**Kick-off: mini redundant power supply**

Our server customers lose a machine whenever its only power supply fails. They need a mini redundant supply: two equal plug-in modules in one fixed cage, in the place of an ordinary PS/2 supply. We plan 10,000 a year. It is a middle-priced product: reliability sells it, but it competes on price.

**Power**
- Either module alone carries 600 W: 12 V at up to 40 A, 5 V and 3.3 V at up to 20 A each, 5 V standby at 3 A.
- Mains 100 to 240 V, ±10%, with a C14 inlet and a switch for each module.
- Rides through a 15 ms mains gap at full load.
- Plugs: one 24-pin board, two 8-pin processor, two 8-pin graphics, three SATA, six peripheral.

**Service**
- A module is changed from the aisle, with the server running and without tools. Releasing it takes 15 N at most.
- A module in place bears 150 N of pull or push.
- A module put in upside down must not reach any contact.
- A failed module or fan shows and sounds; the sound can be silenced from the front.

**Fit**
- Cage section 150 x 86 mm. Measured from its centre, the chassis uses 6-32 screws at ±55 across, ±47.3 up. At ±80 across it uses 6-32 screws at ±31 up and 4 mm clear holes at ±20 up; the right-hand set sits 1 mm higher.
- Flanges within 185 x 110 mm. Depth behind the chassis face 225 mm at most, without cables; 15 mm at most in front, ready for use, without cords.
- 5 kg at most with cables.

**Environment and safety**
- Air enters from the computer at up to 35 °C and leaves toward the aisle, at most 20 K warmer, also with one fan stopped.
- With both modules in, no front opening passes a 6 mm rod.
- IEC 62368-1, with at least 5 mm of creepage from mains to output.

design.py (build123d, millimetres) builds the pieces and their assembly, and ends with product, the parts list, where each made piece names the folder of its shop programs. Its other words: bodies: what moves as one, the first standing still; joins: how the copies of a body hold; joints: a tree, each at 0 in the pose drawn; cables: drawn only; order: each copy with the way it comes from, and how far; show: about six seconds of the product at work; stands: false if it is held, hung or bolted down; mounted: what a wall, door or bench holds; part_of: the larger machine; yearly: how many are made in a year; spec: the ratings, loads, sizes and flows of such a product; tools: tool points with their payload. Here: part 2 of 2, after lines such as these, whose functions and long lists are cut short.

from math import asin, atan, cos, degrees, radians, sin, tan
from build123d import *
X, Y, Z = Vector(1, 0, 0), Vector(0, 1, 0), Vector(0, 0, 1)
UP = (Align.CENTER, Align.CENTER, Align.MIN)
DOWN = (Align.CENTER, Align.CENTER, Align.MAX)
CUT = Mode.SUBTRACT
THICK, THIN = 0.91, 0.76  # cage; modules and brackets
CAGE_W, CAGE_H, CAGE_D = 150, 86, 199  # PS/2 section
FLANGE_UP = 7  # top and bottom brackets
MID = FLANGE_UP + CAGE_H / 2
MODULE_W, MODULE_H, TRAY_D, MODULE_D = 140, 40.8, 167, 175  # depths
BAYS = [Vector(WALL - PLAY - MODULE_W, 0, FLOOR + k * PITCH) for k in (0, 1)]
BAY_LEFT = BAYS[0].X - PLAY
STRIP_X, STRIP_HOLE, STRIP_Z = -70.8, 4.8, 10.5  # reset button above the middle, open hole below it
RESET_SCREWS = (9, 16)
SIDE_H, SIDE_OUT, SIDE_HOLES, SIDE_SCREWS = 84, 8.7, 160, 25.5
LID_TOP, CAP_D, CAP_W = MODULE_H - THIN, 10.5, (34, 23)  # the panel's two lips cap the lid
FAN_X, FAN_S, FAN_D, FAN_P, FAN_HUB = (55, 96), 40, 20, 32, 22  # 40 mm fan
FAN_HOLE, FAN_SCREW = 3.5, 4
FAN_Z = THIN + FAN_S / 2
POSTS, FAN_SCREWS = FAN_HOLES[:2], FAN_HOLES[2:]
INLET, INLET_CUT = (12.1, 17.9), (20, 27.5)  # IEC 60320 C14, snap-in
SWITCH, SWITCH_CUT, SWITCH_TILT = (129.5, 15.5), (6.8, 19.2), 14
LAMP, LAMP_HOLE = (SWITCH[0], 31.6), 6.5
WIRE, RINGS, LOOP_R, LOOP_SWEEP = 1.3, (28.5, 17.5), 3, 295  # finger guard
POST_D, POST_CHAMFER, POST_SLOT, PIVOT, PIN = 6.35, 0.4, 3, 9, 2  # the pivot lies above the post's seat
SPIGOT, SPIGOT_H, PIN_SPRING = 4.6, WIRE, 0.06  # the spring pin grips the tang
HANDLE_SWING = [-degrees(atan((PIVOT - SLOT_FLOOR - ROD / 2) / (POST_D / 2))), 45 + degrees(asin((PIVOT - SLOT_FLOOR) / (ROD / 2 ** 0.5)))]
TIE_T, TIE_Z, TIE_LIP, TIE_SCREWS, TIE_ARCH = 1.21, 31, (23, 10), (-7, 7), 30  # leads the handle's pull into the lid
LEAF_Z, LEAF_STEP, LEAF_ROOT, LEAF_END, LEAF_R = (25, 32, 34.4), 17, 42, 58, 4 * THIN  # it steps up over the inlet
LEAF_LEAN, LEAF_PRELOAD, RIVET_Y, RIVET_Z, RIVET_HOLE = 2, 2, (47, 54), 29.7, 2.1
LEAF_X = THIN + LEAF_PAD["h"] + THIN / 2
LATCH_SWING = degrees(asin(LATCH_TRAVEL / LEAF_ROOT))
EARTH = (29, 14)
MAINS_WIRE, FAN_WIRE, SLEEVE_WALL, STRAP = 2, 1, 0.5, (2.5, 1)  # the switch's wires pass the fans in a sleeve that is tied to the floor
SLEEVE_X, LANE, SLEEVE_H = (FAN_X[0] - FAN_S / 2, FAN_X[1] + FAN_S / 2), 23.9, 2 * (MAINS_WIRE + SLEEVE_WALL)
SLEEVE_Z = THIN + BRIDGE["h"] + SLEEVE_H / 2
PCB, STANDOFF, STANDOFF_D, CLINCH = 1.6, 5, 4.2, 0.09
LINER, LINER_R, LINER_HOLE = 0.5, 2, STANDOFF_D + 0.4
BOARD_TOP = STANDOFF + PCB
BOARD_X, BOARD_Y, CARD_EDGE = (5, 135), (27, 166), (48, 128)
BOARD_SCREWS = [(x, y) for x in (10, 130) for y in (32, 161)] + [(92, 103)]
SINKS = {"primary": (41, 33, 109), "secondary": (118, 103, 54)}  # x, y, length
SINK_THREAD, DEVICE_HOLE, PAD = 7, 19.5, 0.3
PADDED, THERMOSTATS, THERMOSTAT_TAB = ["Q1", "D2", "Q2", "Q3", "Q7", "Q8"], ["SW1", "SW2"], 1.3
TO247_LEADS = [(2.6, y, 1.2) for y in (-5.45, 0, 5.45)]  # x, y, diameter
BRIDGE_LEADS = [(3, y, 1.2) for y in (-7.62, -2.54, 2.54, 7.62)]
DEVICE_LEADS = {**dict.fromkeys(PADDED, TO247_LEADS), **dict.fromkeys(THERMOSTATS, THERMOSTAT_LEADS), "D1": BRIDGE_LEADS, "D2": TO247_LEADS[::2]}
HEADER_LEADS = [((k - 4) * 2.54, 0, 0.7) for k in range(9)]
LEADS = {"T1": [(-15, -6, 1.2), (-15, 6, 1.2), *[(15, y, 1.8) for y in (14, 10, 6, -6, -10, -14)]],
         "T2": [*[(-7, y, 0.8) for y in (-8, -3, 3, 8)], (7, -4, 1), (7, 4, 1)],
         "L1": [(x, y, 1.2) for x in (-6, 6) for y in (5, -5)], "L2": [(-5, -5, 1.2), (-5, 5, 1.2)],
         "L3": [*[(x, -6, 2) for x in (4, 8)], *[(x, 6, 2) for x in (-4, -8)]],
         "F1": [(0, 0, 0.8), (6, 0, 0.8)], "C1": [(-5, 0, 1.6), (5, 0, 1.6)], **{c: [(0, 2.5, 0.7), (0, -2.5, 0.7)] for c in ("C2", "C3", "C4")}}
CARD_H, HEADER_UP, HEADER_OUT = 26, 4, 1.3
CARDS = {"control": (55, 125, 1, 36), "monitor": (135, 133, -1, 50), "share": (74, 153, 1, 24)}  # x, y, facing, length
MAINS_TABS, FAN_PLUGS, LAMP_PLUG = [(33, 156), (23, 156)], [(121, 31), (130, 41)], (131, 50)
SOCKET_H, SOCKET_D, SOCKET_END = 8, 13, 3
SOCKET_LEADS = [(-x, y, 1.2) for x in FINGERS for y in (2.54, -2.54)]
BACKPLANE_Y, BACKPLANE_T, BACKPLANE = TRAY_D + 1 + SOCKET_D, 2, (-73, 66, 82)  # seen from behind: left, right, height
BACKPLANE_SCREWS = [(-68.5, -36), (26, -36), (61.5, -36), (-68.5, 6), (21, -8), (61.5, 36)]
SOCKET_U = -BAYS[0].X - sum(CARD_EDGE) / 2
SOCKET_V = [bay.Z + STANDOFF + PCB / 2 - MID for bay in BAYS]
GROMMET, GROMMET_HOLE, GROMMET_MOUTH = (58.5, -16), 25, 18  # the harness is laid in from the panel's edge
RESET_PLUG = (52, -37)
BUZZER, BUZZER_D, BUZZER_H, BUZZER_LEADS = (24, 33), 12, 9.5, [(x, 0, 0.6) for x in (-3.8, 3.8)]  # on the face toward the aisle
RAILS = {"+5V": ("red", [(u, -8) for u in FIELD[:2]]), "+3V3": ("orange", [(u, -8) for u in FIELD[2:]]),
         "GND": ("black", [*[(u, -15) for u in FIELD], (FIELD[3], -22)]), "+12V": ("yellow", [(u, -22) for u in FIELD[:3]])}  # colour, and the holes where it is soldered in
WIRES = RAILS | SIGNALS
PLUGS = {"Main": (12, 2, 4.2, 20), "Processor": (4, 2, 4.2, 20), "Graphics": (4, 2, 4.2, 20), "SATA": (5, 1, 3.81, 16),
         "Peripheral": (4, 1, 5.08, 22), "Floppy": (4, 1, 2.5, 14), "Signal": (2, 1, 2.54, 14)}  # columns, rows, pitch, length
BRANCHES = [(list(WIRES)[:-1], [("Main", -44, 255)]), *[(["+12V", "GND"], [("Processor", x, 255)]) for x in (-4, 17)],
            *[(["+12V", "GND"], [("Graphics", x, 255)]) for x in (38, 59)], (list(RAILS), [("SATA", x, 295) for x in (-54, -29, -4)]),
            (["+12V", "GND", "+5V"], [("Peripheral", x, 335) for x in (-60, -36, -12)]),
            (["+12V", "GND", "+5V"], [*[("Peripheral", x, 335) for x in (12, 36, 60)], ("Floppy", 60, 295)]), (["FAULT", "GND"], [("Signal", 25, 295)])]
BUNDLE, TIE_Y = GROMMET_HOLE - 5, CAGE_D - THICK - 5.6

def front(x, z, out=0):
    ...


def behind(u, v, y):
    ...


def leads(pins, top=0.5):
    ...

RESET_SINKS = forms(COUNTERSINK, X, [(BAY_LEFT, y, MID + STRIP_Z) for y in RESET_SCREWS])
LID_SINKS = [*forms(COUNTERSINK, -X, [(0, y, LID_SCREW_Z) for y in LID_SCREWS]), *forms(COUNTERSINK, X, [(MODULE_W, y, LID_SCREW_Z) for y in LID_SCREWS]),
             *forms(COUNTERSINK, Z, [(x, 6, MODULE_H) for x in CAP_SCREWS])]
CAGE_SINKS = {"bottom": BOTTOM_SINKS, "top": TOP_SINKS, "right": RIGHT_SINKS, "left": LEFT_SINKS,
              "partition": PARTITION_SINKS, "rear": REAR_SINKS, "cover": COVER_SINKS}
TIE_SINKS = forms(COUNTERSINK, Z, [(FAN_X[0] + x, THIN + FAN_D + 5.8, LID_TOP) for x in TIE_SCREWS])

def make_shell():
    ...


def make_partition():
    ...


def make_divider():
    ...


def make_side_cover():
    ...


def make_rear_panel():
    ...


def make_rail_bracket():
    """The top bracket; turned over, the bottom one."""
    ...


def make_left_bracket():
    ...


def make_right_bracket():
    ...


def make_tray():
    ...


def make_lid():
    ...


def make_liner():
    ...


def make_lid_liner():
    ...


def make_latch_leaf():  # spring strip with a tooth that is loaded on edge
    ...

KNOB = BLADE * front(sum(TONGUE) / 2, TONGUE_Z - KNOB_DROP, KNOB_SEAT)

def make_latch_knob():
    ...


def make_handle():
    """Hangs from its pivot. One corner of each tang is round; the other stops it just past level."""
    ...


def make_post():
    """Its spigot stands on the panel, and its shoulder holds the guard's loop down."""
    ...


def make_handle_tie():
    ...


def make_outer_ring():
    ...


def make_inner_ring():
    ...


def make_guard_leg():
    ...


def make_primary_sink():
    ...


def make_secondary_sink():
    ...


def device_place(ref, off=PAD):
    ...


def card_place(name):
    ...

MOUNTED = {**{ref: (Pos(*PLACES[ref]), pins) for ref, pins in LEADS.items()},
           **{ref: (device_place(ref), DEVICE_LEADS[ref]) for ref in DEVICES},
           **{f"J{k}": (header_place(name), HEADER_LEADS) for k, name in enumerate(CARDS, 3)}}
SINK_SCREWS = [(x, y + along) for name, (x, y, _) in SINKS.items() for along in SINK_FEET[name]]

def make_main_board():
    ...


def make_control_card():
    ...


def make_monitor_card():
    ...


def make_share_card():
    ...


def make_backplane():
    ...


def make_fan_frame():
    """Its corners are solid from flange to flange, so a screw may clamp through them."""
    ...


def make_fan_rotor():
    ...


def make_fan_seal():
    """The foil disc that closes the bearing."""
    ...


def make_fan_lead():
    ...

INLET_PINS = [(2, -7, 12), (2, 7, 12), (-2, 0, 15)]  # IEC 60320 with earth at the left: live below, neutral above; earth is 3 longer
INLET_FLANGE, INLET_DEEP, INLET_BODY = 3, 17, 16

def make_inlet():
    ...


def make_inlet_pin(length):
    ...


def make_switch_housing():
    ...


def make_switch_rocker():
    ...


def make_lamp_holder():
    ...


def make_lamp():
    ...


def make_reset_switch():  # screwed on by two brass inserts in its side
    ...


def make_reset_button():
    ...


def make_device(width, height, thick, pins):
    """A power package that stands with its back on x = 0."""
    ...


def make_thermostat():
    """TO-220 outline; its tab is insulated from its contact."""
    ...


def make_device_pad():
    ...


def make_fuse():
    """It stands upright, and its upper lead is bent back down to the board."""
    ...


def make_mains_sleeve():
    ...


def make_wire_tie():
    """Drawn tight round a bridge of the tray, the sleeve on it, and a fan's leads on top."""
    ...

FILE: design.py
def make_transformer(ref, length, width, height):
    """A taped E core round a winding that lies along x, on a bobbin with two pin rails."""
    span = LEADS[ref][-1][0]
    with BuildPart() as transformer:
        with Locations((0, 0, height / 2 + 0.5)):
            Box(length, width, 0.4 * height)
            fillet(transformer.edges(), 1)
            Cylinder(height / 2 - 0.5, 2 * span - 4, rotation=(0, 90, 0))
        with Locations((-span, 0), (span, 0)):
            Box(4, width - 2, 0.4 * height, align=UP)
            Box(2, 0.6 * width, height, align=UP)
        leads(LEADS[ref])
    return transformer.part

def make_choke(ref, d, width):
    """A wound toroid that stands on a base."""
    with BuildPart() as choke:
        with Locations(Pos(0, 0, d / 2 + 0.5) * Rot(X=90)):
            Cylinder(d / 2, width)
            Cylinder(d / 6, width, mode=CUT)
        fillet(choke.edges().filter_by(GeomType.CIRCLE), d / 7)
        Box(0.7 * d, width, 2, align=UP)
        leads(LEADS[ref])
    return choke.part


def make_capacitor(ref, d, height):
    with BuildPart() as can:
        Cylinder(d / 2, height, align=UP)
        fillet(can.edges().sort_by(Axis.Z)[-1], d / 15)
        leads(LEADS[ref])
    return can.part


def make_header():
    with BuildPart() as header:
        Box(len(HEADER_LEADS) * 2.54, 2 * HEADER_OUT, HEADER_UP + 1, align=UP)
        leads(HEADER_LEADS)
        with Locations(*[Pos(x, 0, HEADER_UP) * Rot(X=-90) for x, _, _ in HEADER_LEADS]):
            Cylinder(HEADER_LEADS[0][2] / 2, HEADER_OUT + PCB + 0.6, align=UP)
    return header.part


def make_socket():
    """Card-edge socket: its funnel takes up the module's play, and its contacts lie on the fingers."""
    width, slot = CARD_EDGE[1] - CARD_EDGE[0], MODULE_D - TRAY_D
    with BuildPart() as socket:
        Box(width + 2 * SOCKET_END, SOCKET_H, SOCKET_D, align=DOWN)
        with Locations((0, 0, -SOCKET_D)):
            Box(width + 0.6, PCB + 0.4, slot, align=UP, mode=CUT)
        chamfer(socket.faces().sort_by(Axis.Z)[0].inner_wires()[0].edges(), 1.4)
        with Locations(*[Pos(0, s * (PCB / 2 + 1), 2.5 - SOCKET_D) * Rot(Y=90) for s in (-1, 1)]):
            Cylinder(1, width - 2)
        with Locations(*[(x, y) for x, y, _ in SOCKET_LEADS]):
            Cylinder(SOCKET_LEADS[0][2] / 2, BACKPLANE_T + 1, align=UP)
    return socket.part


def make_buzzer():
    with BuildPart() as buzzer:
        Cylinder(BUZZER_D / 2, BUZZER_H, align=DOWN)
        with Locations((0, 0, -BUZZER_H)):
            Cylinder(1, 2, align=UP, mode=CUT)  # lets the sound out
        with Locations(*[(x, y) for x, y, _ in BUZZER_LEADS]):
            Cylinder(BUZZER_LEADS[0][2] / 2, BACKPLANE_T + 1, align=UP)
    return buzzer.part


def make_grommet():
    with BuildPart() as grommet:
        with Locations((0, 0, 1), (0, 0, -THICK - 1)):
            Cylinder(GROMMET_HOLE / 2 + 2.5, 2)
        fillet(grommet.edges(), 0.8)
        Cylinder(GROMMET_HOLE / 2, THICK, align=DOWN)
        Cylinder(BUNDLE / 2, 10, mode=CUT)
        Box(GROMMET_HOLE, 0.3, 10, align=(Align.MIN, Align.CENTER, Align.CENTER), mode=CUT)  # split, to go round the harness
    return grommet.part


# ---- Fasteners
def make_screw(d, length, head, height, neck=None):
    """Cross-recessed: a pan head stands on z = 0; a countersunk one, coned down to its neck, lies under it."""
    with BuildPart() as screw:
        Cylinder(d / 2, length, align=DOWN)
        chamfer(screw.edges().sort_by(Axis.Z)[0], 0.3)
        if neck:
            Cone(neck / 2, head / 2, (head - neck) / 2, align=DOWN)
        if height:
            Cylinder(head / 2, height, align=UP)
            fillet(screw.faces().sort_by(Axis.Z)[-1].edges(), 0.6 * height)
        with BuildSketch(Plane.XZ, Plane.YZ):
            Polygon((-0.33 * head, height), (0, height - 0.36 * head), (0.33 * head, height), align=None)
        extrude(amount=0.075 * head, both=True, mode=CUT)
    return screw.part


def make_sleeve(d, bore, length):
    with BuildPart() as sleeve:
        Cylinder(d / 2, length, align=UP)
        if bore:
            Cylinder(bore / 2, length, align=UP, mode=CUT)
    return sleeve.part


def make_nut():
    with BuildPart() as nut:
        with BuildSketch():
            RegularPolygon(2.75, 6, major_radius=False)
            Circle(1.5, mode=CUT)
        extrude(amount=2.4)
    return nut.part


def make_earth_lug():
    with BuildPart() as lug:
        with BuildSketch():
            Circle(2.85)
            Rectangle(4, 5, align=(Align.CENTER, Align.MIN))
            Circle(1.6, mode=CUT)
        extrude(amount=0.75)
        with Locations(Pos(0, 4.2, 1.65) * Rot(X=-90)):
            Cylinder(1.65, 3.5, align=UP)
    return lug.part


def make_rivet(grip):
    with BuildPart() as rivet:
        Cylinder(1, grip, align=DOWN)
        with Locations(Pos(), Pos(0, 0, -grip) * Rot(X=180)):
            Cone(1.75, 0.9, 1.1, align=UP)
    return rivet.part


def make_tie():
    """Drawn tight round the harness inside the grommet, it takes the pull."""
    with BuildPart() as tie:
        with Locations((BUNDLE / 2 + 2, 0)):
            Box(4, 5, 3.6, align=UP)
        add(make_sleeve(BUNDLE + 2.4, BUNDLE, 3.6))
    return tie.part


def make_plug(columns, rows, pitch, length):
    with BuildPart() as plug:
        Box(columns * pitch + 1.2, length, rows * pitch + 1.2, align=(Align.CENTER, Align.MIN, Align.MIN))
        with Locations(Pos(0, length, rows * pitch / 2 + 0.6) * Rot(X=90)):
            with GridLocations(pitch, pitch, columns, rows):
                Cylinder(0.3 * pitch, length / 2, align=UP, mode=CUT)
    return plug.part


def each(*places):
    """The same places in both modules."""
    return [Pos(bay) * place for bay in BAYS for place in places]


def on_board(*refs):
    return each(*[Pos(0, 0, BOARD_TOP) * MOUNTED[ref][0] for ref in refs])


FANS = [front(x, FAN_Z, -THIN) for x in FAN_X]
GUARDS = [front(x, FAN_Z) for x in FAN_X]
HANDLE = Pos(FAN_X[0], -WIRE - PIVOT, POSTS[0][1])
FAN_SCREW_OUT = WIRE / 2 + WIRE / 2 * 2 ** 0.5 + 2.8 - LOOP_R  # where the head's cone meets the loop
RESET = front(STRIP_X, MID + STRIP_Z)
REAR_POST = CAGE_D - BACKPLANE_Y - BACKPLANE_T

if __name__ == "__main__":
    case_screw, short_screw, device_screw = make_screw(3, 3, 4.8, 0, 3.7), make_screw(3, 6, 5.6, 2.4), make_screw(3, 10, 5.6, 2.4)
    to247 = make_device(16, 21, 5, TO247_LEADS)

    def at(places, piece):
        return [place * piece for place in places]

    def plugs(kind):
        return at([Pos(x, y) for _, chain in BRANCHES for name, x, y in chain if name == kind], make_plug(*PLUGS[kind]))

    assembly = Compound(children=[
        Location() * make_shell(),  # Shell-1
        Location() * make_partition(),  # Partition-1
        Location() * make_divider(),  # Divider-1
        Location() * make_side_cover(),  # Side cover-1
        Location() * make_rear_panel(),  # Rear panel-1
        *at([Pos(0, 0, 2 * MID) * Rot(Y=180), Location()], make_rail_bracket()),  # Rail bracket
        Location() * make_left_bracket(),  # Left bracket-1
        Location() * make_right_bracket(),  # Right bracket-1
        *at([p.location for sinks in CAGE_SINKS.values() for _, p in sinks], case_screw),  # Cage screw
        *at([p.location for _, p in RESET_SINKS], make_screw(3, 5, 4.8, 0, 3.7)),  # Reset screw
        RESET * make_reset_switch(),  # Reset switch-1

        RESET * make_reset_button(),  # Reset button-1
        behind(0, 0, BACKPLANE_Y) * make_backplane(),  # Backplane-1
        *at([behind(SOCKET_U, v, BACKPLANE_Y) for v in SOCKET_V], make_socket()),  # Socket
        behind(*BUZZER, BACKPLANE_Y) * make_buzzer(),  # Buzzer-1
        *at([behind(u, v, CAGE_D - REAR_POST) for u, v in BACKPLANE_SCREWS], make_sleeve(STANDOFF_D + CLINCH, 3, REAR_POST)),  # Rear standoff
        *at([front(-u, MID + v, -BACKPLANE_Y) for u, v in BACKPLANE_SCREWS], short_screw),  # Backplane screw
        behind(*GROMMET, CAGE_D) * make_grommet(),  # Grommet-1
        behind(*GROMMET, TIE_Y) * make_tie(),  # Cable tie-1
        *plugs("Main"),  # Main plug
        *plugs("Processor"),  # Processor plug
        *plugs("Graphics"),  # Graphics plug
        *plugs("SATA"),  # SATA plug
        *plugs("Peripheral"),  # Peripheral plug
        *plugs("Floppy"),  # Floppy plug
        *plugs("Signal"),  # Signal plug
        *at(each(Pos()), make_tray()),  # Tray
        *at(each(Pos()), make_lid()),  # Lid

        *at(each(*[p.location for _, p in LID_SINKS + TIE_SINKS]), case_screw),  # Lid screw
        *at(each(Pos()), make_latch_leaf()),  # Latch leaf
        *at(each(*[Pos(LEAF_X + THIN / 2, y, RIVET_Z) * Rot(Y=90) for y in RIVET_Y]), make_rivet(2 * THIN)),  # Rivet
        *at(each(KNOB), make_latch_knob()),  # Latch knob
        *at(each(front(*INLET)), make_inlet()),  # Inlet
        *at(each(*[front(*INLET) * Pos(x, y) for x, y, _ in INLET_PINS[:2]]), make_inlet_pin(INLET_PINS[0][2])),  # Inlet pin
        *at(each(front(*INLET) * Pos(*INLET_PINS[2][:2])), make_inlet_pin(INLET_PINS[2][2])),  # Inlet earth pin
        *at(each(front(*SWITCH)), make_switch_housing()),  # Mains switch
        *at(each(front(*SWITCH)), make_switch_rocker()),  # Rocker
        *at(each(front(*LAMP)), make_lamp_holder()),  # Lamp holder
        *at(each(front(*LAMP, -5)), make_lamp()),  # Lamp
        *at(each(*FANS), make_fan_frame()),  # Fan frame
        *at(each(*FANS), make_fan_rotor()),  # Fan rotor
        *at(each(*FANS), make_fan_seal()),  # Fan seal
        *at(each(*FANS), make_fan_lead()),  # Fan lead
        *at(each(*GUARDS), make_outer_ring()),  # Outer ring
        *at(each(*GUARDS), make_inner_ring()),  # Inner ring
        *at(each(*[guard * Rot(Z=turn) for guard in GUARDS for turn in (0, 180)]), make_guard_leg()),  # Guard leg
        *at(each(*[front(x, z, FAN_SCREW_OUT) for x, z in FAN_SCREWS]), make_screw(FAN_SCREW, 10, 5.6, 0.3, FAN_SCREW)),  # Fan screw
        *at(each(*[front(x, z, WIRE) for x, z in POSTS]), make_post()),  # Post
        *at(each(Pos()), make_handle_tie()),  # Handle tie
        *at(each(*[Pos(x, THIN + FAN_D + TIE_T, z) * Rot(X=-90) for x, z in POSTS]), make_screw(3, 25, 5.6, 2.4)),  # Post screw
        *at(each(HANDLE), make_handle()),  # Handle
        *at(each(*[HANDLE * Pos(s * FAN_P / 2 - 3) * Rot(Y=90) for s in (-1, 1)]), make_sleeve(PIN + PIN_SPRING, 1.2, 6)),  # Handle pin
        *at(each(Pos(*EARTH)), make_sleeve(3, 0, 8)),  # Earth stud
        *at(each(Pos(*EARTH, THIN)), make_earth_lug()),  # Earth lug
        *at(each(Pos(*EARTH, THIN + 0.75)), make_sleeve(6, 3.2, 0.4)),  # Toothed washer
        *at(each(Pos(*EARTH, THIN + 1.15)), make_nut()),  # Earth nut
        *at(each(*[Pos(*p) for p in BOARD_SCREWS]), make_sleeve(STANDOFF_D + CLINCH, 3, STANDOFF)),  # Standoff
        *at(each(Pos(0, 0, THIN)), make_liner()),  # Liner
        *at(each(Pos(0, 0, LID_TOP - THIN - LINER)), make_lid_liner()),  # Lid liner
        *at(each(Pos(0, LANE, SLEEVE_Z)), make_mains_sleeve()),  # Mains sleeve
        *at(each(*[Pos(x, LANE, SLEEVE_Z) for x in FAN_X]), make_wire_tie()),  # Wire tie
        *at(each(Pos(0, 0, STANDOFF)), make_main_board()),  # Main board
        *at(each(*[Pos(*p, BOARD_TOP) for p in BOARD_SCREWS]), short_screw),  # Board screw
        *at(each(Pos(*SINKS["primary"][:2], BOARD_TOP)), make_primary_sink()),  # Primary heat sink
        *at(each(Pos(*SINKS["secondary"][:2], BOARD_TOP)), make_secondary_sink()),  # Secondary heat sink
        *at(each(*[Pos(*p, STANDOFF) * Rot(X=180) for p in SINK_SCREWS]), short_screw),  # Sink screw
        *at(on_board("D1"), make_device(22, 18.5, 4, BRIDGE_LEADS)),  # Bridge rectifier
        *at(on_board("Q1", "Q2", "Q3"), to247),  # Power transistor
        *at(on_board("D2"), make_device(16, 21, 5, DEVICE_LEADS["D2"])),  # Boost diode
        *at(on_board("Q7", "Q8"), to247),  # Output rectifier
        *at(on_board(*THERMOSTATS), make_thermostat()),  # Thermostat
        *at(each(*[Pos(0, 0, BOARD_TOP) * device_place(ref, 0) for ref in PADDED]), make_device_pad()),  # Thermal pad
        *at(each(*[Pos(0, 0, BOARD_TOP + DEVICE_HOLE) * device_place(ref) * Pos(5) * Rot(Y=90) for ref in PADDED]), device_screw),  # Device screw
        *at(each(Pos(0, 0, BOARD_TOP + DEVICE_HOLE) * device_place("D1") * Pos(4) * Rot(Y=90)), make_screw(3, 8, 5.6, 2.4)),  # Bridge screw
        *at(each(*[Pos(0, 0, BOARD_TOP + DEVICE_HOLE) * device_place(ref) * Pos(THERMOSTAT_TAB) * Rot(Y=90) for ref in THERMOSTATS]), short_screw),  # Thermostat screw
        *at(on_board("F1"), make_fuse()),  # Fuse
        *at(on_board("T1"), make_transformer("T1", 40, 36, 29)),  # Main transformer
        *at(on_board("T2"), make_transformer("T2", 20, 22, 19)),  # Standby transformer
        *at(on_board("L1"), make_choke("L1", 22, 15)),  # Filter choke
        *at(on_board("L2"), make_choke("L2", 29, 16)),  # Boost choke
        *at(on_board("L3"), make_choke("L3", 29, 18)),  # Output choke
        *at(on_board("C1"), make_capacitor("C1", 35, 25)),  # Bulk capacitor
        *at(on_board("C2", "C3", "C4"), make_capacitor("C2", 10, 25)),  # Output capacitor
        *at(on_board("J3", "J4", "J5"), make_header()),  # Card header
        *at(each(Pos(0, 0, BOARD_TOP) * card_place("control")), make_control_card()),  # Control card
        *at(each(Pos(0, 0, BOARD_TOP) * card_place("monitor")), make_monitor_card()),  # Monitor card
        *at(each(Pos(0, 0, BOARD_TOP) * card_place("share")), make_share_card()),  # Share card
    ])


# ---- The product
def made(name, material, finish, **more):
    return {name: {"folder": name.lower().replace(" ", "_"), "material": material, "finish": finish, **more}}


def bought(name, what, material, finish, grams, **more):
    return {name: {"bought": what, "material": material, "finish": finish, "grams": grams, **more}}


def thread(male, start, end, d=3, pitch=0.5):
    return [{"male": male, "d": d, "pitch": pitch, "from": [0, 0, start], "to": [0, 0, end]}]


STEEL, ZINC, BLACK = "galvanised steel DX51D", "zinc steel", "black plastic"
FAN = "axial fan 40 x 40 x 20, 12 V 4.3 W, 15 CFM 180 Pa, with a lock signal (low when stalled)"
C14 = "IEC appliance inlet C14, 10 A 250 V, snap-in, 0.8 mm panel"
ROCKER = "rectangular rocker switch 21 x 9.5, cut-out 19.2 x 6.8, 1-pole, 10 A 250 V"
PUSH = "miniature push switch, momentary, side fixing by M3 inserts, 12 V 50 mA"
CASE_SCREW = "undercut countersunk screw M3 x 3, small head 4.8, with locking patch"
PIECES = {
    **made("Shell", STEEL, ZINC), **made("Partition", STEEL, ZINC), **made("Divider", STEEL, ZINC), **made("Side cover", STEEL, ZINC),
    **made("Rear panel", STEEL, ZINC), **made("Rail bracket", STEEL, ZINC), **made("Left bracket", STEEL, ZINC),
    **made("Right bracket", STEEL, ZINC), **made("Tray", STEEL, ZINC), **made("Lid", STEEL, ZINC), **made("Handle tie", STEEL, ZINC),
    **made("Latch leaf", "stainless spring steel 301", "stainless steel", flexible=True), **made("Latch knob", "PC-ABS V0", BLACK),
    **made("Handle", "mild steel S235", "black paint"), **made("Post", "brass C360", "nickel"),
    **made("Outer ring", "mild steel S235", "nickel"), **made("Inner ring", "mild steel S235", "nickel"), **made("Guard leg", "mild steel S235", "nickel"),
    **made("Primary heat sink", "aluminium 6063-T6", "aluminium"), **made("Secondary heat sink", "aluminium 6063-T6", "aluminium"),
    **made("Liner", "PC V0", BLACK), **made("Lid liner", "PC V0", BLACK),
    **made("Main board", "FR4", "green plastic"), **made("Backplane", "FR4", "green plastic"),
    **made("Control card", "FR4", "blue plastic"), **made("Monitor card", "FR4", "green plastic"), **made("Share card", "FR4", "green plastic"),
    **bought("Cage screw", CASE_SCREW, "steel", ZINC, 0.2, threads=thread(True, -0.55, -3)),
    **bought("Lid screw", CASE_SCREW, "steel", ZINC, 0.2, threads=thread(True, -0.55, -3)),
    **bought("Reset screw", "undercut countersunk screw M3 x 5, small head 4.8, with locking patch", "steel", ZINC, 0.3, threads=thread(True, -0.55, -5)),
    **bought("Fan screw", "thread-forming countersunk fan screw 4 x 10", "steel", "nickel", 0.9, threads=thread(True, -1.1, -10, FAN_SCREW, -1.4)),
    **{name: {"bought": "ISO7045 M3x6"} for name in ("Backplane screw", "Board screw", "Sink screw", "Thermostat screw")},
    "Device screw": {"bought": "ISO7045 M3x10"}, "Bridge screw": {"bought": "ISO7045 M3x8"}, "Post screw": {"bought": "ISO7045 M3x25"},
    "Earth nut": {"bought": "ISO4032 M3"}, "Rivet": {"bought": "RIVET 2x1.52"},
    **bought("Handle pin", "slotted spring pin ISO 8752 2 x 6", "spring steel", "stainless steel", 0.1, flexible=True),
    **bought("Standoff", "thin-sheet self-clinching standoff M3 x 5", "steel", ZINC, 0.3, threads=thread(False, STANDOFF, 0)),
    **bought("Rear standoff", "thin-sheet self-clinching standoff M3 x 16", "steel", ZINC, 0.9, threads=thread(False, 0, REAR_POST)),
    **bought("Earth stud", "thin-sheet self-clinching stud M3 x 8", "steel", ZINC, 0.45, threads=thread(True, 1.2, 8)),
    **bought("Earth lug", "bare crimp ring terminal M3, 0.5-1.5 mm2", "copper, tinned", "tin", 0.4),
    **bought("Toothed washer", "toothed lock washer DIN 6797 M3", "spring steel", ZINC, 0.05),
    **bought("Inlet", C14, "PA6 V0", BLACK, 8), **bought("Inlet pin", C14, "brass", "nickel", 1), **bought("Inlet earth pin", C14, "brass", "nickel", 1),
    **bought("Mains switch", ROCKER, "PA6 V0", BLACK, 2.5), **bought("Rocker", ROCKER, "PA6 V0", BLACK, 0.5),
    **bought("Lamp holder", "snap-in panel clip for a 5 mm LED", "PA6 V0", BLACK, 0.1, flexible=True),
    "Lamp": {"bought": "LED 5", "finish": "#d8d4cc plastic"},
    **bought("Fan frame", FAN, "PBT-GF30 V0", BLACK, 18), **bought("Fan rotor", FAN, "PBT-GF30 V0", BLACK, 12),
    **bought("Fan seal", FAN, "PET", "white plastic", 0.05), **bought("Fan lead", FAN, "copper wire in PVC", "red plastic", 0.02),
    **bought("Reset switch", PUSH, "PA6 V0", BLACK, 1.5), **bought("Reset button", PUSH, "PA6 V0", "#e8394a plastic", 0.1),
    **bought("Socket", "card-edge power socket 2 x 15, 5.08 pitch, 1.6 mm card, gold contacts of 8 A", "PBT-GF30 V0", BLACK, 18),
    **bought("Buzzer", "magnetic buzzer 12 x 9.5 with its own oscillator, 5 V 30 mA, 85 dB at 0.1 m, pins at 7.6", "PA6 V0", BLACK, 2),
    **bought("Grommet", "split rubber grommet for a 25 mm hole, 25 x 20, 1 mm panel", "rubber", "black rubber", 2.5),
    **bought("Cable tie", "cable tie 3.6 x 140, nylon, 180 N", "PA6", BLACK, 0.4, flexible=True),
    **bought("Wire tie", "cable tie 2.5 x 100, nylon, 80 N", "PA6", "white plastic", 0.1, flexible=True),
    **bought("Mains sleeve", "heat-shrink sleeve 6 mm, 600 V 125 C, shrunk on two wires", "polyolefin", BLACK, 0.6),
    **{f"{kind} plug": {"bought": f"{kind} power plug, {columns} x {rows} contacts at {pitch} mm", "material": "PA6 V0", "finish": BLACK,
                        "grams": round(columns * rows * pitch ** 2 * length / 700, 1)} for kind, (columns, rows, pitch, length) in PLUGS.items()},
    **bought("Bridge rectifier", "bridge rectifier GBU, 800 V 15 A, 5 W", "epoxy", BLACK, 4),
    **bought("Power transistor", "MOSFET TO-247, 600 V 0.06 ohm, 5 W", "epoxy", BLACK, 6),
    **bought("Boost diode", "SiC diode TO-247, 650 V 10 A, 3 W", "epoxy", BLACK, 6),
    **bought("Output rectifier", "synchronous rectifier MOSFET TO-247, 100 V 1.7 milliohm, 5 W", "epoxy", BLACK, 6),
    **bought("Thermostat", "bimetal thermostat TO-220, opens at 120 C, gold contacts", "PPS and copper", BLACK, 2),
    **bought("Fuse", "ceramic fuse 5 x 20 with leads, T10AH 250 V, breaks 1500 A", "ceramic", "white plastic", 1.5),
    **bought("Thermal pad", "insulating thermal pad for TO-247, 0.3 mm", "silicone", "grey rubber", 0.2),
    **bought("Main transformer", "forward transformer ERL35, 52 to 5 turns, 100 kHz, 600 VA", "ferrite and copper", "#e8d45a plastic", 95),
    **bought("Standby transformer", "flyback transformer EE19, 5 V 3.5 A", "ferrite and copper", "#e8d45a plastic", 16),
    **bought("Filter choke", "common-mode choke 2 x 4 mH, 8 A", "ferrite and copper", "copper", 25),
    **bought("Boost choke", "toroidal choke 400 uH, 10 A", "iron powder and copper", "copper", 60),
    **bought("Output choke", "toroidal choke 8 uH, 50 A", "iron powder and copper", "copper", 70),
    **bought("Bulk capacitor", "electrolytic capacitor 390 uF 420 V, 105 C, 35 x 25, snap-in", "aluminium", BLACK, 38),
    **bought("Output capacitor", "electrolytic capacitor 2200 uF 16 V, 10 x 25", "aluminium", "#5a3238 plastic", 3.5),
    **bought("Card header", "angled pin header 1 x 9, 2.54 pitch", "PBT-GF30 V0", BLACK, 0.6),
}
PIECES["Reset switch"]["threads"] = [{"male": False, "d": 3, "pitch": 0.5, "from": [BAY_LEFT - THICK - STRIP_X, 0, -y], "to": [BAY_LEFT - THICK - STRIP_X - 5, 0, -y]} for y in RESET_SCREWS]
PER_MODULE = {
    **dict.fromkeys(["Tray", "Lid", "Latch leaf", "Latch knob", "Inlet", "Inlet earth pin", "Mains switch", "Rocker", "Lamp holder", "Lamp", "Handle",
                     "Handle tie", "Bridge screw", "Lid liner", "Mains sleeve", "Fuse",
                     "Earth stud", "Earth lug", "Toothed washer", "Earth nut", "Liner", "Main board", "Primary heat sink", "Secondary heat sink",
                     "Bridge rectifier", "Boost diode", "Main transformer", "Standby transformer", "Filter choke", "Boost choke", "Output choke",
                     "Bulk capacitor", "Control card", "Monitor card", "Share card"], 1),
    **dict.fromkeys(["Rivet", "Inlet pin", "Fan frame", "Fan rotor", "Fan seal", "Fan lead", "Outer ring", "Inner ring", "Post", "Post screw",
                     "Handle pin", "Output rectifier", "Thermostat", "Thermostat screw", "Wire tie"], 2),
    **dict.fromkeys(["Power transistor", "Output capacitor", "Card header"], 3),
    **dict.fromkeys(["Guard leg", "Sink screw"], 4), **dict.fromkeys(["Standoff", "Board screw"], len(BOARD_SCREWS)),
    "Lid screw": len(LID_SINKS + TIE_SINKS), "Fan screw": len(FAN_SCREWS), "Thermal pad": len(PADDED), "Device screw": len(PADDED)}
WOUND = ["Main transformer", "Standby transformer", "Filter choke", "Boost choke", "Output choke", "Bulk capacitor", "Output capacitor", "Fuse"]


def put(copies, way=None, travel=30, **more):
    return {"put": [copies] if isinstance(copies, str) else list(copies), **({"from": way, "travel": travel} if way else {}), **more}


def cable(body, d, colour, *points, shift=Vector()):
    ends = [Vector(p) + shift for p in points]
    ways = [(ends[min(k + 1, len(ends) - 1)] - ends[max(k - 1, 0)]).normalized() for k in range(len(ends))]
    return {"d": d, "finish": f"{colour} plastic", "through": [[body, p, way] for p, way in zip(ends, ways)]}


def module_wires(body, bay):
    """Live goes by the switch to the board, neutral straight there, earth to its stud; then the fans' and the lamp's leads."""
    live, neutral, earth = (Vector(INLET[0] + x, INLET_BODY + 7, INLET[1] + z) for x, z, _ in INLET_PINS)
    over, tab, plug, tied = 34, BOARD_TOP + 9, BOARD_TOP + 6, SLEEVE_Z + (SLEEVE_H + FAN_WIRE) / 2
    to_tab = lambda x, at: [(x, 50, over), (x, 90, over), (x, 140, over), (*at, tab + 12), (*at, tab)]
    sleeved = lambda side: [(x, LANE, SLEEVE_Z + side * MAINS_WIRE / 2) for x in (SLEEVE_X[0] - 1, SLEEVE_X[0] + 2, *FAN_X, SLEEVE_X[1] - 2, SLEEVE_X[1] + 1)]
    wires = [(MAINS_WIRE, "brown", live, live + (4, 2, 0), (28, LANE + 0.5, 7), *sleeved(-1), (SWITCH[0] - 3, LANE, 9), (SWITCH[0], LANE - 1, 14), (SWITCH[0], 20, SWITCH[1])),
             (MAINS_WIRE, "brown", (SWITCH[0], 20, SWITCH[1] + 7), (SWITCH[0] - 3, LANE, SWITCH[1] + 5), (122, LANE, 10), *sleeved(1)[::-1], (27, LANE + 1, 14),
              *to_tab(20, MAINS_TABS[0])),
             (MAINS_WIRE, "blue", neutral, neutral + (0, 7, 2), *to_tab(16, MAINS_TABS[1])),
             (MAINS_WIRE, "green", earth, earth + (-1, 3, -4), (11, LANE, 5), (EARTH[0] - 5, LANE + 0.5, 3), (EARTH[0], EARTH[1] + 7.7, THIN + 1.65))]
    for k, colour in enumerate(("red", "black", "yellow"), -1):  # supply, ground, lock signal
        y, back = LANE + k * FAN_WIRE, THIN + FAN_D
        ways = [(FAN_X[0] - 18, back, 13 + k), (FAN_X[0] - 14, y, 10), *[(x + s, y, tied) for x in FAN_X for s in (-3, 3)], (114, y + 1, 12)], [(FAN_X[1] + 18, back, 13 + k), (118, y + 2, 17)]
        wires += [(FAN_WIRE, colour, *way, (u + 2 * k, v - 2, plug + 6), (u + 2 * k, v, plug)) for way, (u, v) in zip(ways, FAN_PLUGS)]
    for side, colour in ((-1, "red"), (1, "black")):
        wires.append((1.1, colour, (LAMP[0] + 1.27 * side, 9, LAMP[1]), (LAMP[0] + 2 + side, 30, LAMP[1]), (LAMP_PLUG[0] + side, LAMP_PLUG[1], plug + 8),
                      (LAMP_PLUG[0] + side, LAMP_PLUG[1], plug)))
    return [cable(body, *wire, shift=bay) for wire in wires]

def cage_wires():
    """The reset button's pair, and the harness from the backplane through the grommet to each chain of plugs."""
    rear, cables = BACKPLANE_Y + BACKPLANE_T, []
    for side in (-1, 1):
        z, (u, v) = MID + STRIP_Z + 2.5 * side, RESET_PLUG
        cables.append(cable("cage", 1.1, "white", (STRIP_X, 24, z), (STRIP_X, 100, z), (STRIP_X, rear - 8, z - 15), (STRIP_X + 1, rear + 3, MID + v + 7 + side),
                            (-u - 8, rear + 9, MID + v + 5 + side), (-u - side, rear + 10, MID + v), (-u - side, rear + 6, MID + v)))
    runs = [(net, (k + 0.5) / len(nets) - 0.5, chain) for nets, chain in BRANCHES for k, net in enumerate(nets)]
    for n, (net, share, chain) in enumerate(runs):
        colour, holes = WIRES[net]
        d = 2.6 if net in RAILS else 1.4
        slot = Vector(GROMMET) + (X * (BUNDLE / 2 - 1.4) * ((n + 0.5) / len(runs)) ** 0.5).rotate(Axis.Z, 137.5 * n)
        ends = [Vector(x + share * PLUGS[kind][0] * PLUGS[kind][2], y, PLUGS[kind][1] * PLUGS[kind][2] / 2 + 0.6) for kind, x, y in chain]
        arch = [(ends[0].X, y, 18) for y in range(255, int(ends[0].Y) - 20, 40)]
        cables.append(cable("cage", d, colour, behind(*holes[n % len(holes)], rear).position, *[behind(slot.X, slot.Y, y).position for y in (TIE_Y, CAGE_D, CAGE_D + 8)],
                            *arch, ends[0] + (0, -9, 1), ends[0]))
        cables += [cable("cage", d, colour, a, a + (2, -7, 5), (a + b) / 2 + (0, -9, 11), b + (-2, -7, 2), b) for a, b in zip(ends, ends[1:])]
    return cables

def module(k, name):
    """Bodies, joins, joints, stops, cables and order of assembly of the module in bay k."""
    def own(*pieces):
        return [f"{piece}-{k * PER_MODULE[piece] + n + 1}" for piece in pieces for n in range(PER_MODULE[piece])]

    def group(what, *steps):
        return {"group": f"{name} {what}", "steps": list(steps)}

    bay, body = BAYS[k], f"{name} module"
    tray, leaf, knob, handle, rocker, board = own("Tray", "Latch leaf", "Latch knob", "Handle", "Rocker", "Main board")
    rotors, posts, pins, legs, pads, screws = (own(p) for p in ("Fan rotor", "Post", "Handle pin", "Guard leg", "Thermal pad", "Device screw"))
    thermostats = list(zip(own("Thermostat"), own("Thermostat screw")))
    rings = list(zip(own("Outer ring"), own("Inner ring")))
    cards = list(zip(CARDS, own("Control card", "Monitor card", "Share card"), own("Card header")))
    return {
        "bodies": {body: [c for c in own(*PER_MODULE) if c not in (handle, rocker, *rotors)], f"{name} handle": [handle], f"{name} rocker": [rocker],
                   **{f"{name} rotor {n + 1}": [rotor] for n, rotor in enumerate(rotors)}},
        "joins": [*[[c, tray, "press"] for c in own("Standoff", "Earth stud")],
                  *[[c, tray, "snap"] for c in own("Inlet", "Mains switch", "Lamp holder")], [*own("Lamp", "Lamp holder"), "snap"],
                  [*own("Liner"), tray, "rests"],  # captive on the standoffs, under the board
                  [*own("Lid liner", "Lid"), "glue"],  # self-adhesive
                  *[[tie, c, "tie"] for tie in own("Wire tie") for c in (tray, *own("Mains sleeve"))],
                  *[[pin, *own("Inlet"), "press"] for pin in own("Inlet pin", "Inlet earth pin")],  # staked in by the inlet's maker
                  [knob, leaf, "press"], *[[pin, post, "press"] for pin, post in zip(pins, posts)],
                  *[[leg, ring, "weld"] for n, leg in enumerate(legs) for ring in rings[n // 2]],  # resistance welds
                  # The chokes and the bulk capacitor are bedded in silicone as well
                  *[[c, board, "solder"] for c in own(*WOUND, "Bridge rectifier", "Power transistor", "Boost diode", "Output rectifier", "Thermostat", "Card header")],
                  *[[header, card, "solder"] for _, card, header in cards]],
        "limbs": [{"name": f"{name} latch", "of": leaf, "box": [[-3, -7, LEAF_Z[0] - 1], [16, LEAF_ROOT, MODULE_H]],
                   "at": bay + (LEAF_X, LEAF_ROOT, RIVET_Z), "axis": Z, "range": [0, LATCH_SWING], "with": [knob]}],
        "joints": [{"name": body, "type": "slide", "on": "cage", "moves": body, "at": bay, "axis": -Y, "range": [0, MODULE_D], "comes_out": True,
                    "after": {f"{name} latch": LATCH_SWING}},
                   {"name": f"{name} handle", "type": "hinge", "on": body, "moves": f"{name} handle", "at": bay + HANDLE.position, "axis": -X,
                    "range": HANDLE_SWING, "holds_by": [pins[0], handle]},  # both pins grip it
                   {"name": f"{name} switch", "type": "hinge", "on": body, "moves": f"{name} rocker", "at": bay + front(*SWITCH).position, "axis": -X,
                    "range": [0, 2 * SWITCH_TILT]},
                   *[{"name": f"{name} fan {n + 1}", "type": "hinge", "on": body, "moves": f"{name} rotor {n + 1}", "at": bay + fan.position, "axis": Y}
                     for n, fan in enumerate(FANS)]],
        "stops": [{"joint": body, "at": 0, "between": [tray, "Shell-1"]}, {"joint": f"{name} latch", "at": LATCH_SWING, "between": [f"{name} latch", tray]},
                  *[{"joint": f"{name} handle", "at": end, "between": [handle, posts[0]]} for end in HANDLE_SWING]],
        "cables": module_wires(body, bay),
        "order": [
            *[group(f"guard {n + 1}", put(pair), put(legs[2 * n:2 * n + 2], -Y)) for n, pair in enumerate(rings)],
            group("grip", put(handle), put(posts, Y), put(pins[0], -X, 8), put(pins[1], X, 8)),
            group("primary sink", put(own("Primary heat sink")), put(pads[:4], X), put(own("Power transistor", "Boost diode", "Bridge rectifier"), X),
                  put(screws[:4] + own("Bridge screw"), X), *[put(c, X) for c in thermostats[0]]),
            group("secondary sink", put(own("Secondary heat sink")), put(pads[4:], -X), put(own("Output rectifier"), -X), put(screws[4:], -X),
                  *[put(c, -X) for c in thermostats[1]]),
            group("lid", put(own("Lid")), put(own("Lid liner"), -Z, 40)),
            *[group(f"{what} card", put(card), put(header, X * CARDS[what][2])) for what, card, header in cards],
            group("board", put(board), *[put(f"@{name} {what} card", Z) for what in CARDS], put(own(*WOUND), Z, 40),
                  put(f"@{name} primary sink", Z), put(f"@{name} secondary sink", Z), put(own("Sink screw"), -Z)),
            group("unit", put(tray), put(own("Standoff", "Earth stud"), -Z), put(leaf, path=[[2.5, 0, 0], [0, 16, 0], [0, 0, 20]]), put(own("Rivet"), -X),
                  put(knob, -Y), put(own("Earth lug"), Z, 45), put(own("Toothed washer"), Z, 45), put(own("Earth nut"), Z, 45),
                  put(own("Inlet", "Inlet pin", "Inlet earth pin"), -Y), put([*own("Mains switch"), rocker], -Y), put(own("Lamp holder"), -Y), put(own("Lamp"), Y),
                  *[put(unit, Z, 45) for unit in zip(own("Fan frame"), rotors, own("Fan seal"), own("Fan lead"))],
                  put(f"@{name} guard 1", -Y), put(f"@{name} guard 2", -Y), put(own("Fan screw"), -Y), put(f"@{name} grip", -Y),
                  put(own("Liner"), Z, 45), put(own("Handle tie"), Y), put(own("Post screw"), Y),
                  put(own("Mains sleeve"), path=[[0, 0, 10], [0, 12, 0], [0, 0, 35]]), put(own("Wire tie"), in_place="tied"),
                  put(f"@{name} board", path=[[0, 0, 3], [0, 6, 0], [0, 0, 45]]), put(own("Board screw"), Z, 45), put(f"@{name} lid", path=[[0, 11, 0], [0, 0, 40]]),
                  put(own("Lid screw")[:2], -X), put(own("Lid screw")[2:4], X), put(own("Lid screw")[4:], Z))]}


def cage_screws(where):
    """Steps that turn in the screws of one joint of the cage."""
    names = [(f"Cage screw-{n + 1}", key, p) for n, (key, p) in enumerate((key, p) for key, sinks in CAGE_SINKS.items() for _, p in sinks)]
    return [put(some, way, 8) for way in (X, -X, Z, -Z) if (some := [n for n, key, p in names if key == where and p.z_dir == way])]


def numbered(piece, count):
    return [f"{piece}-{n + 1}" for n in range(count)]


LOWER, UPPER = module(0, "lower"), module(1, "upper")
SPIN = {f"{name} fan {n}": 1440 for name in ("lower", "upper") for n in (1, 2)}
product = {
    "name": "600 W 1+1 mini redundant power supply", "yearly": 10000, "pieces": PIECES,
    "bodies": {"cage": ["Shell-1"], "reset button": ["Reset button-1"], **LOWER["bodies"], **UPPER["bodies"]},
    "joins": [*LOWER["joins"], *UPPER["joins"], *[[c, "Backplane-1", "solder"] for c in [*numbered("Socket", 2), "Buzzer-1"]],
              *[[c, "Rear panel-1", "press"] for c in numbered("Rear standoff", len(BACKPLANE_SCREWS))], ["Grommet-1", "Rear panel-1", "snap"]],
    "joints": [*LOWER["joints"], *UPPER["joints"],
               {"name": "reset", "type": "slide", "on": "cage", "moves": "reset button", "at": RESET.position, "axis": Y, "range": [0, 1]}],
    **{key: LOWER[key] + UPPER[key] for key in ("limbs", "stops")}, "cables": LOWER["cables"] + UPPER["cables"] + cage_wires(),
    "order": [*LOWER["order"], *UPPER["order"],
              {"group": "partition", "steps": [put("Partition-1"), put(["Reset switch-1", "Reset button-1"], Y), put(numbered("Reset screw", 2), X, 8)]},
              {"group": "cover", "steps": [put("Side cover-1"), put("Left bracket-1", -X), *cage_screws("left")]},
              {"group": "backplane", "steps": [put("Backplane-1"), put(numbered("Socket", 2), -Y), put("Buzzer-1", -Y)]},
              {"group": "rear", "steps": [put("Rear panel-1"), put(numbered("Rear standoff", len(BACKPLANE_SCREWS)), Y), put("Grommet-1", Y),
                                          put("Cable tie-1", in_place="tied"), put("@backplane", -Y), put(numbered("Backplane screw", len(BACKPLANE_SCREWS)), -Y)]},
              put("Shell-1"), put("Rail bracket-1", -Z), *cage_screws("bottom"), put("Rail bracket-2", Z), *cage_screws("top"),
              put("Right bracket-1", X), *cage_screws("right"), put("Divider-1", -X, 150), put("@partition", -X), *cage_screws("partition"),
              put("@rear", Y, 40), *cage_screws("rear"), put("@cover", -X), *cage_screws("cover"),
              *[put(numbered(f"{kind} plug", sum(name == kind for _, chain in BRANCHES for name, _, _ in chain)), Z) for kind in PLUGS],
              put("@lower unit", -Y, MODULE_D + 5), put("@upper unit", -Y, MODULE_D + 5)],
    "show": [{"move": {"lower switch": 2 * SWITCH_TILT, "upper switch": 2 * SWITCH_TILT}, "seconds": 0.3}, {"light": True, "seconds": 0.3},
             {"move": SPIN, "seconds": 1.5, "steady": True}, {"move": {"upper switch": 0, "upper handle": 90}, "seconds": 0.7},
             {"move": {"upper latch": LATCH_SWING}, "seconds": 0.3}, {"move": {"upper module": 120}, "seconds": 1.2},
             {"move": {"upper module": 0}, "seconds": 1}, {"move": {"upper latch": 0, "upper handle": 0, "upper switch": 2 * SWITCH_TILT}, "seconds": 0.6}],
    "stands": False, "mounted": ["Rail bracket-1", "Rail bracket-2", "Left bracket-1", "Right bracket-1"], "part_of": "server",
    # It takes 90 to 264 V; the parts' losses are those at 230 V, with one module carrying all
    "spec": {"volts": 230, "watts": 600, "size": [CAGE_W + 2 * SIDE_OUT, None, CAGE_H + 2 * FLANGE_UP],
             "mates": [["Inlet-1", "C14"], ["Fan frame-1", "fan 40"], ["Tray-1", "fan 40 seat"]],
             "swap": {"pull": [0, -1, 0], "grip": "Handle-2", "release": "upper latch", "tools": False},
             "loads": [{"joint": "upper module", "newtons": 150}], "air": {"in": [0, 1, 0], "watts": 90, "rise": 15}},
}
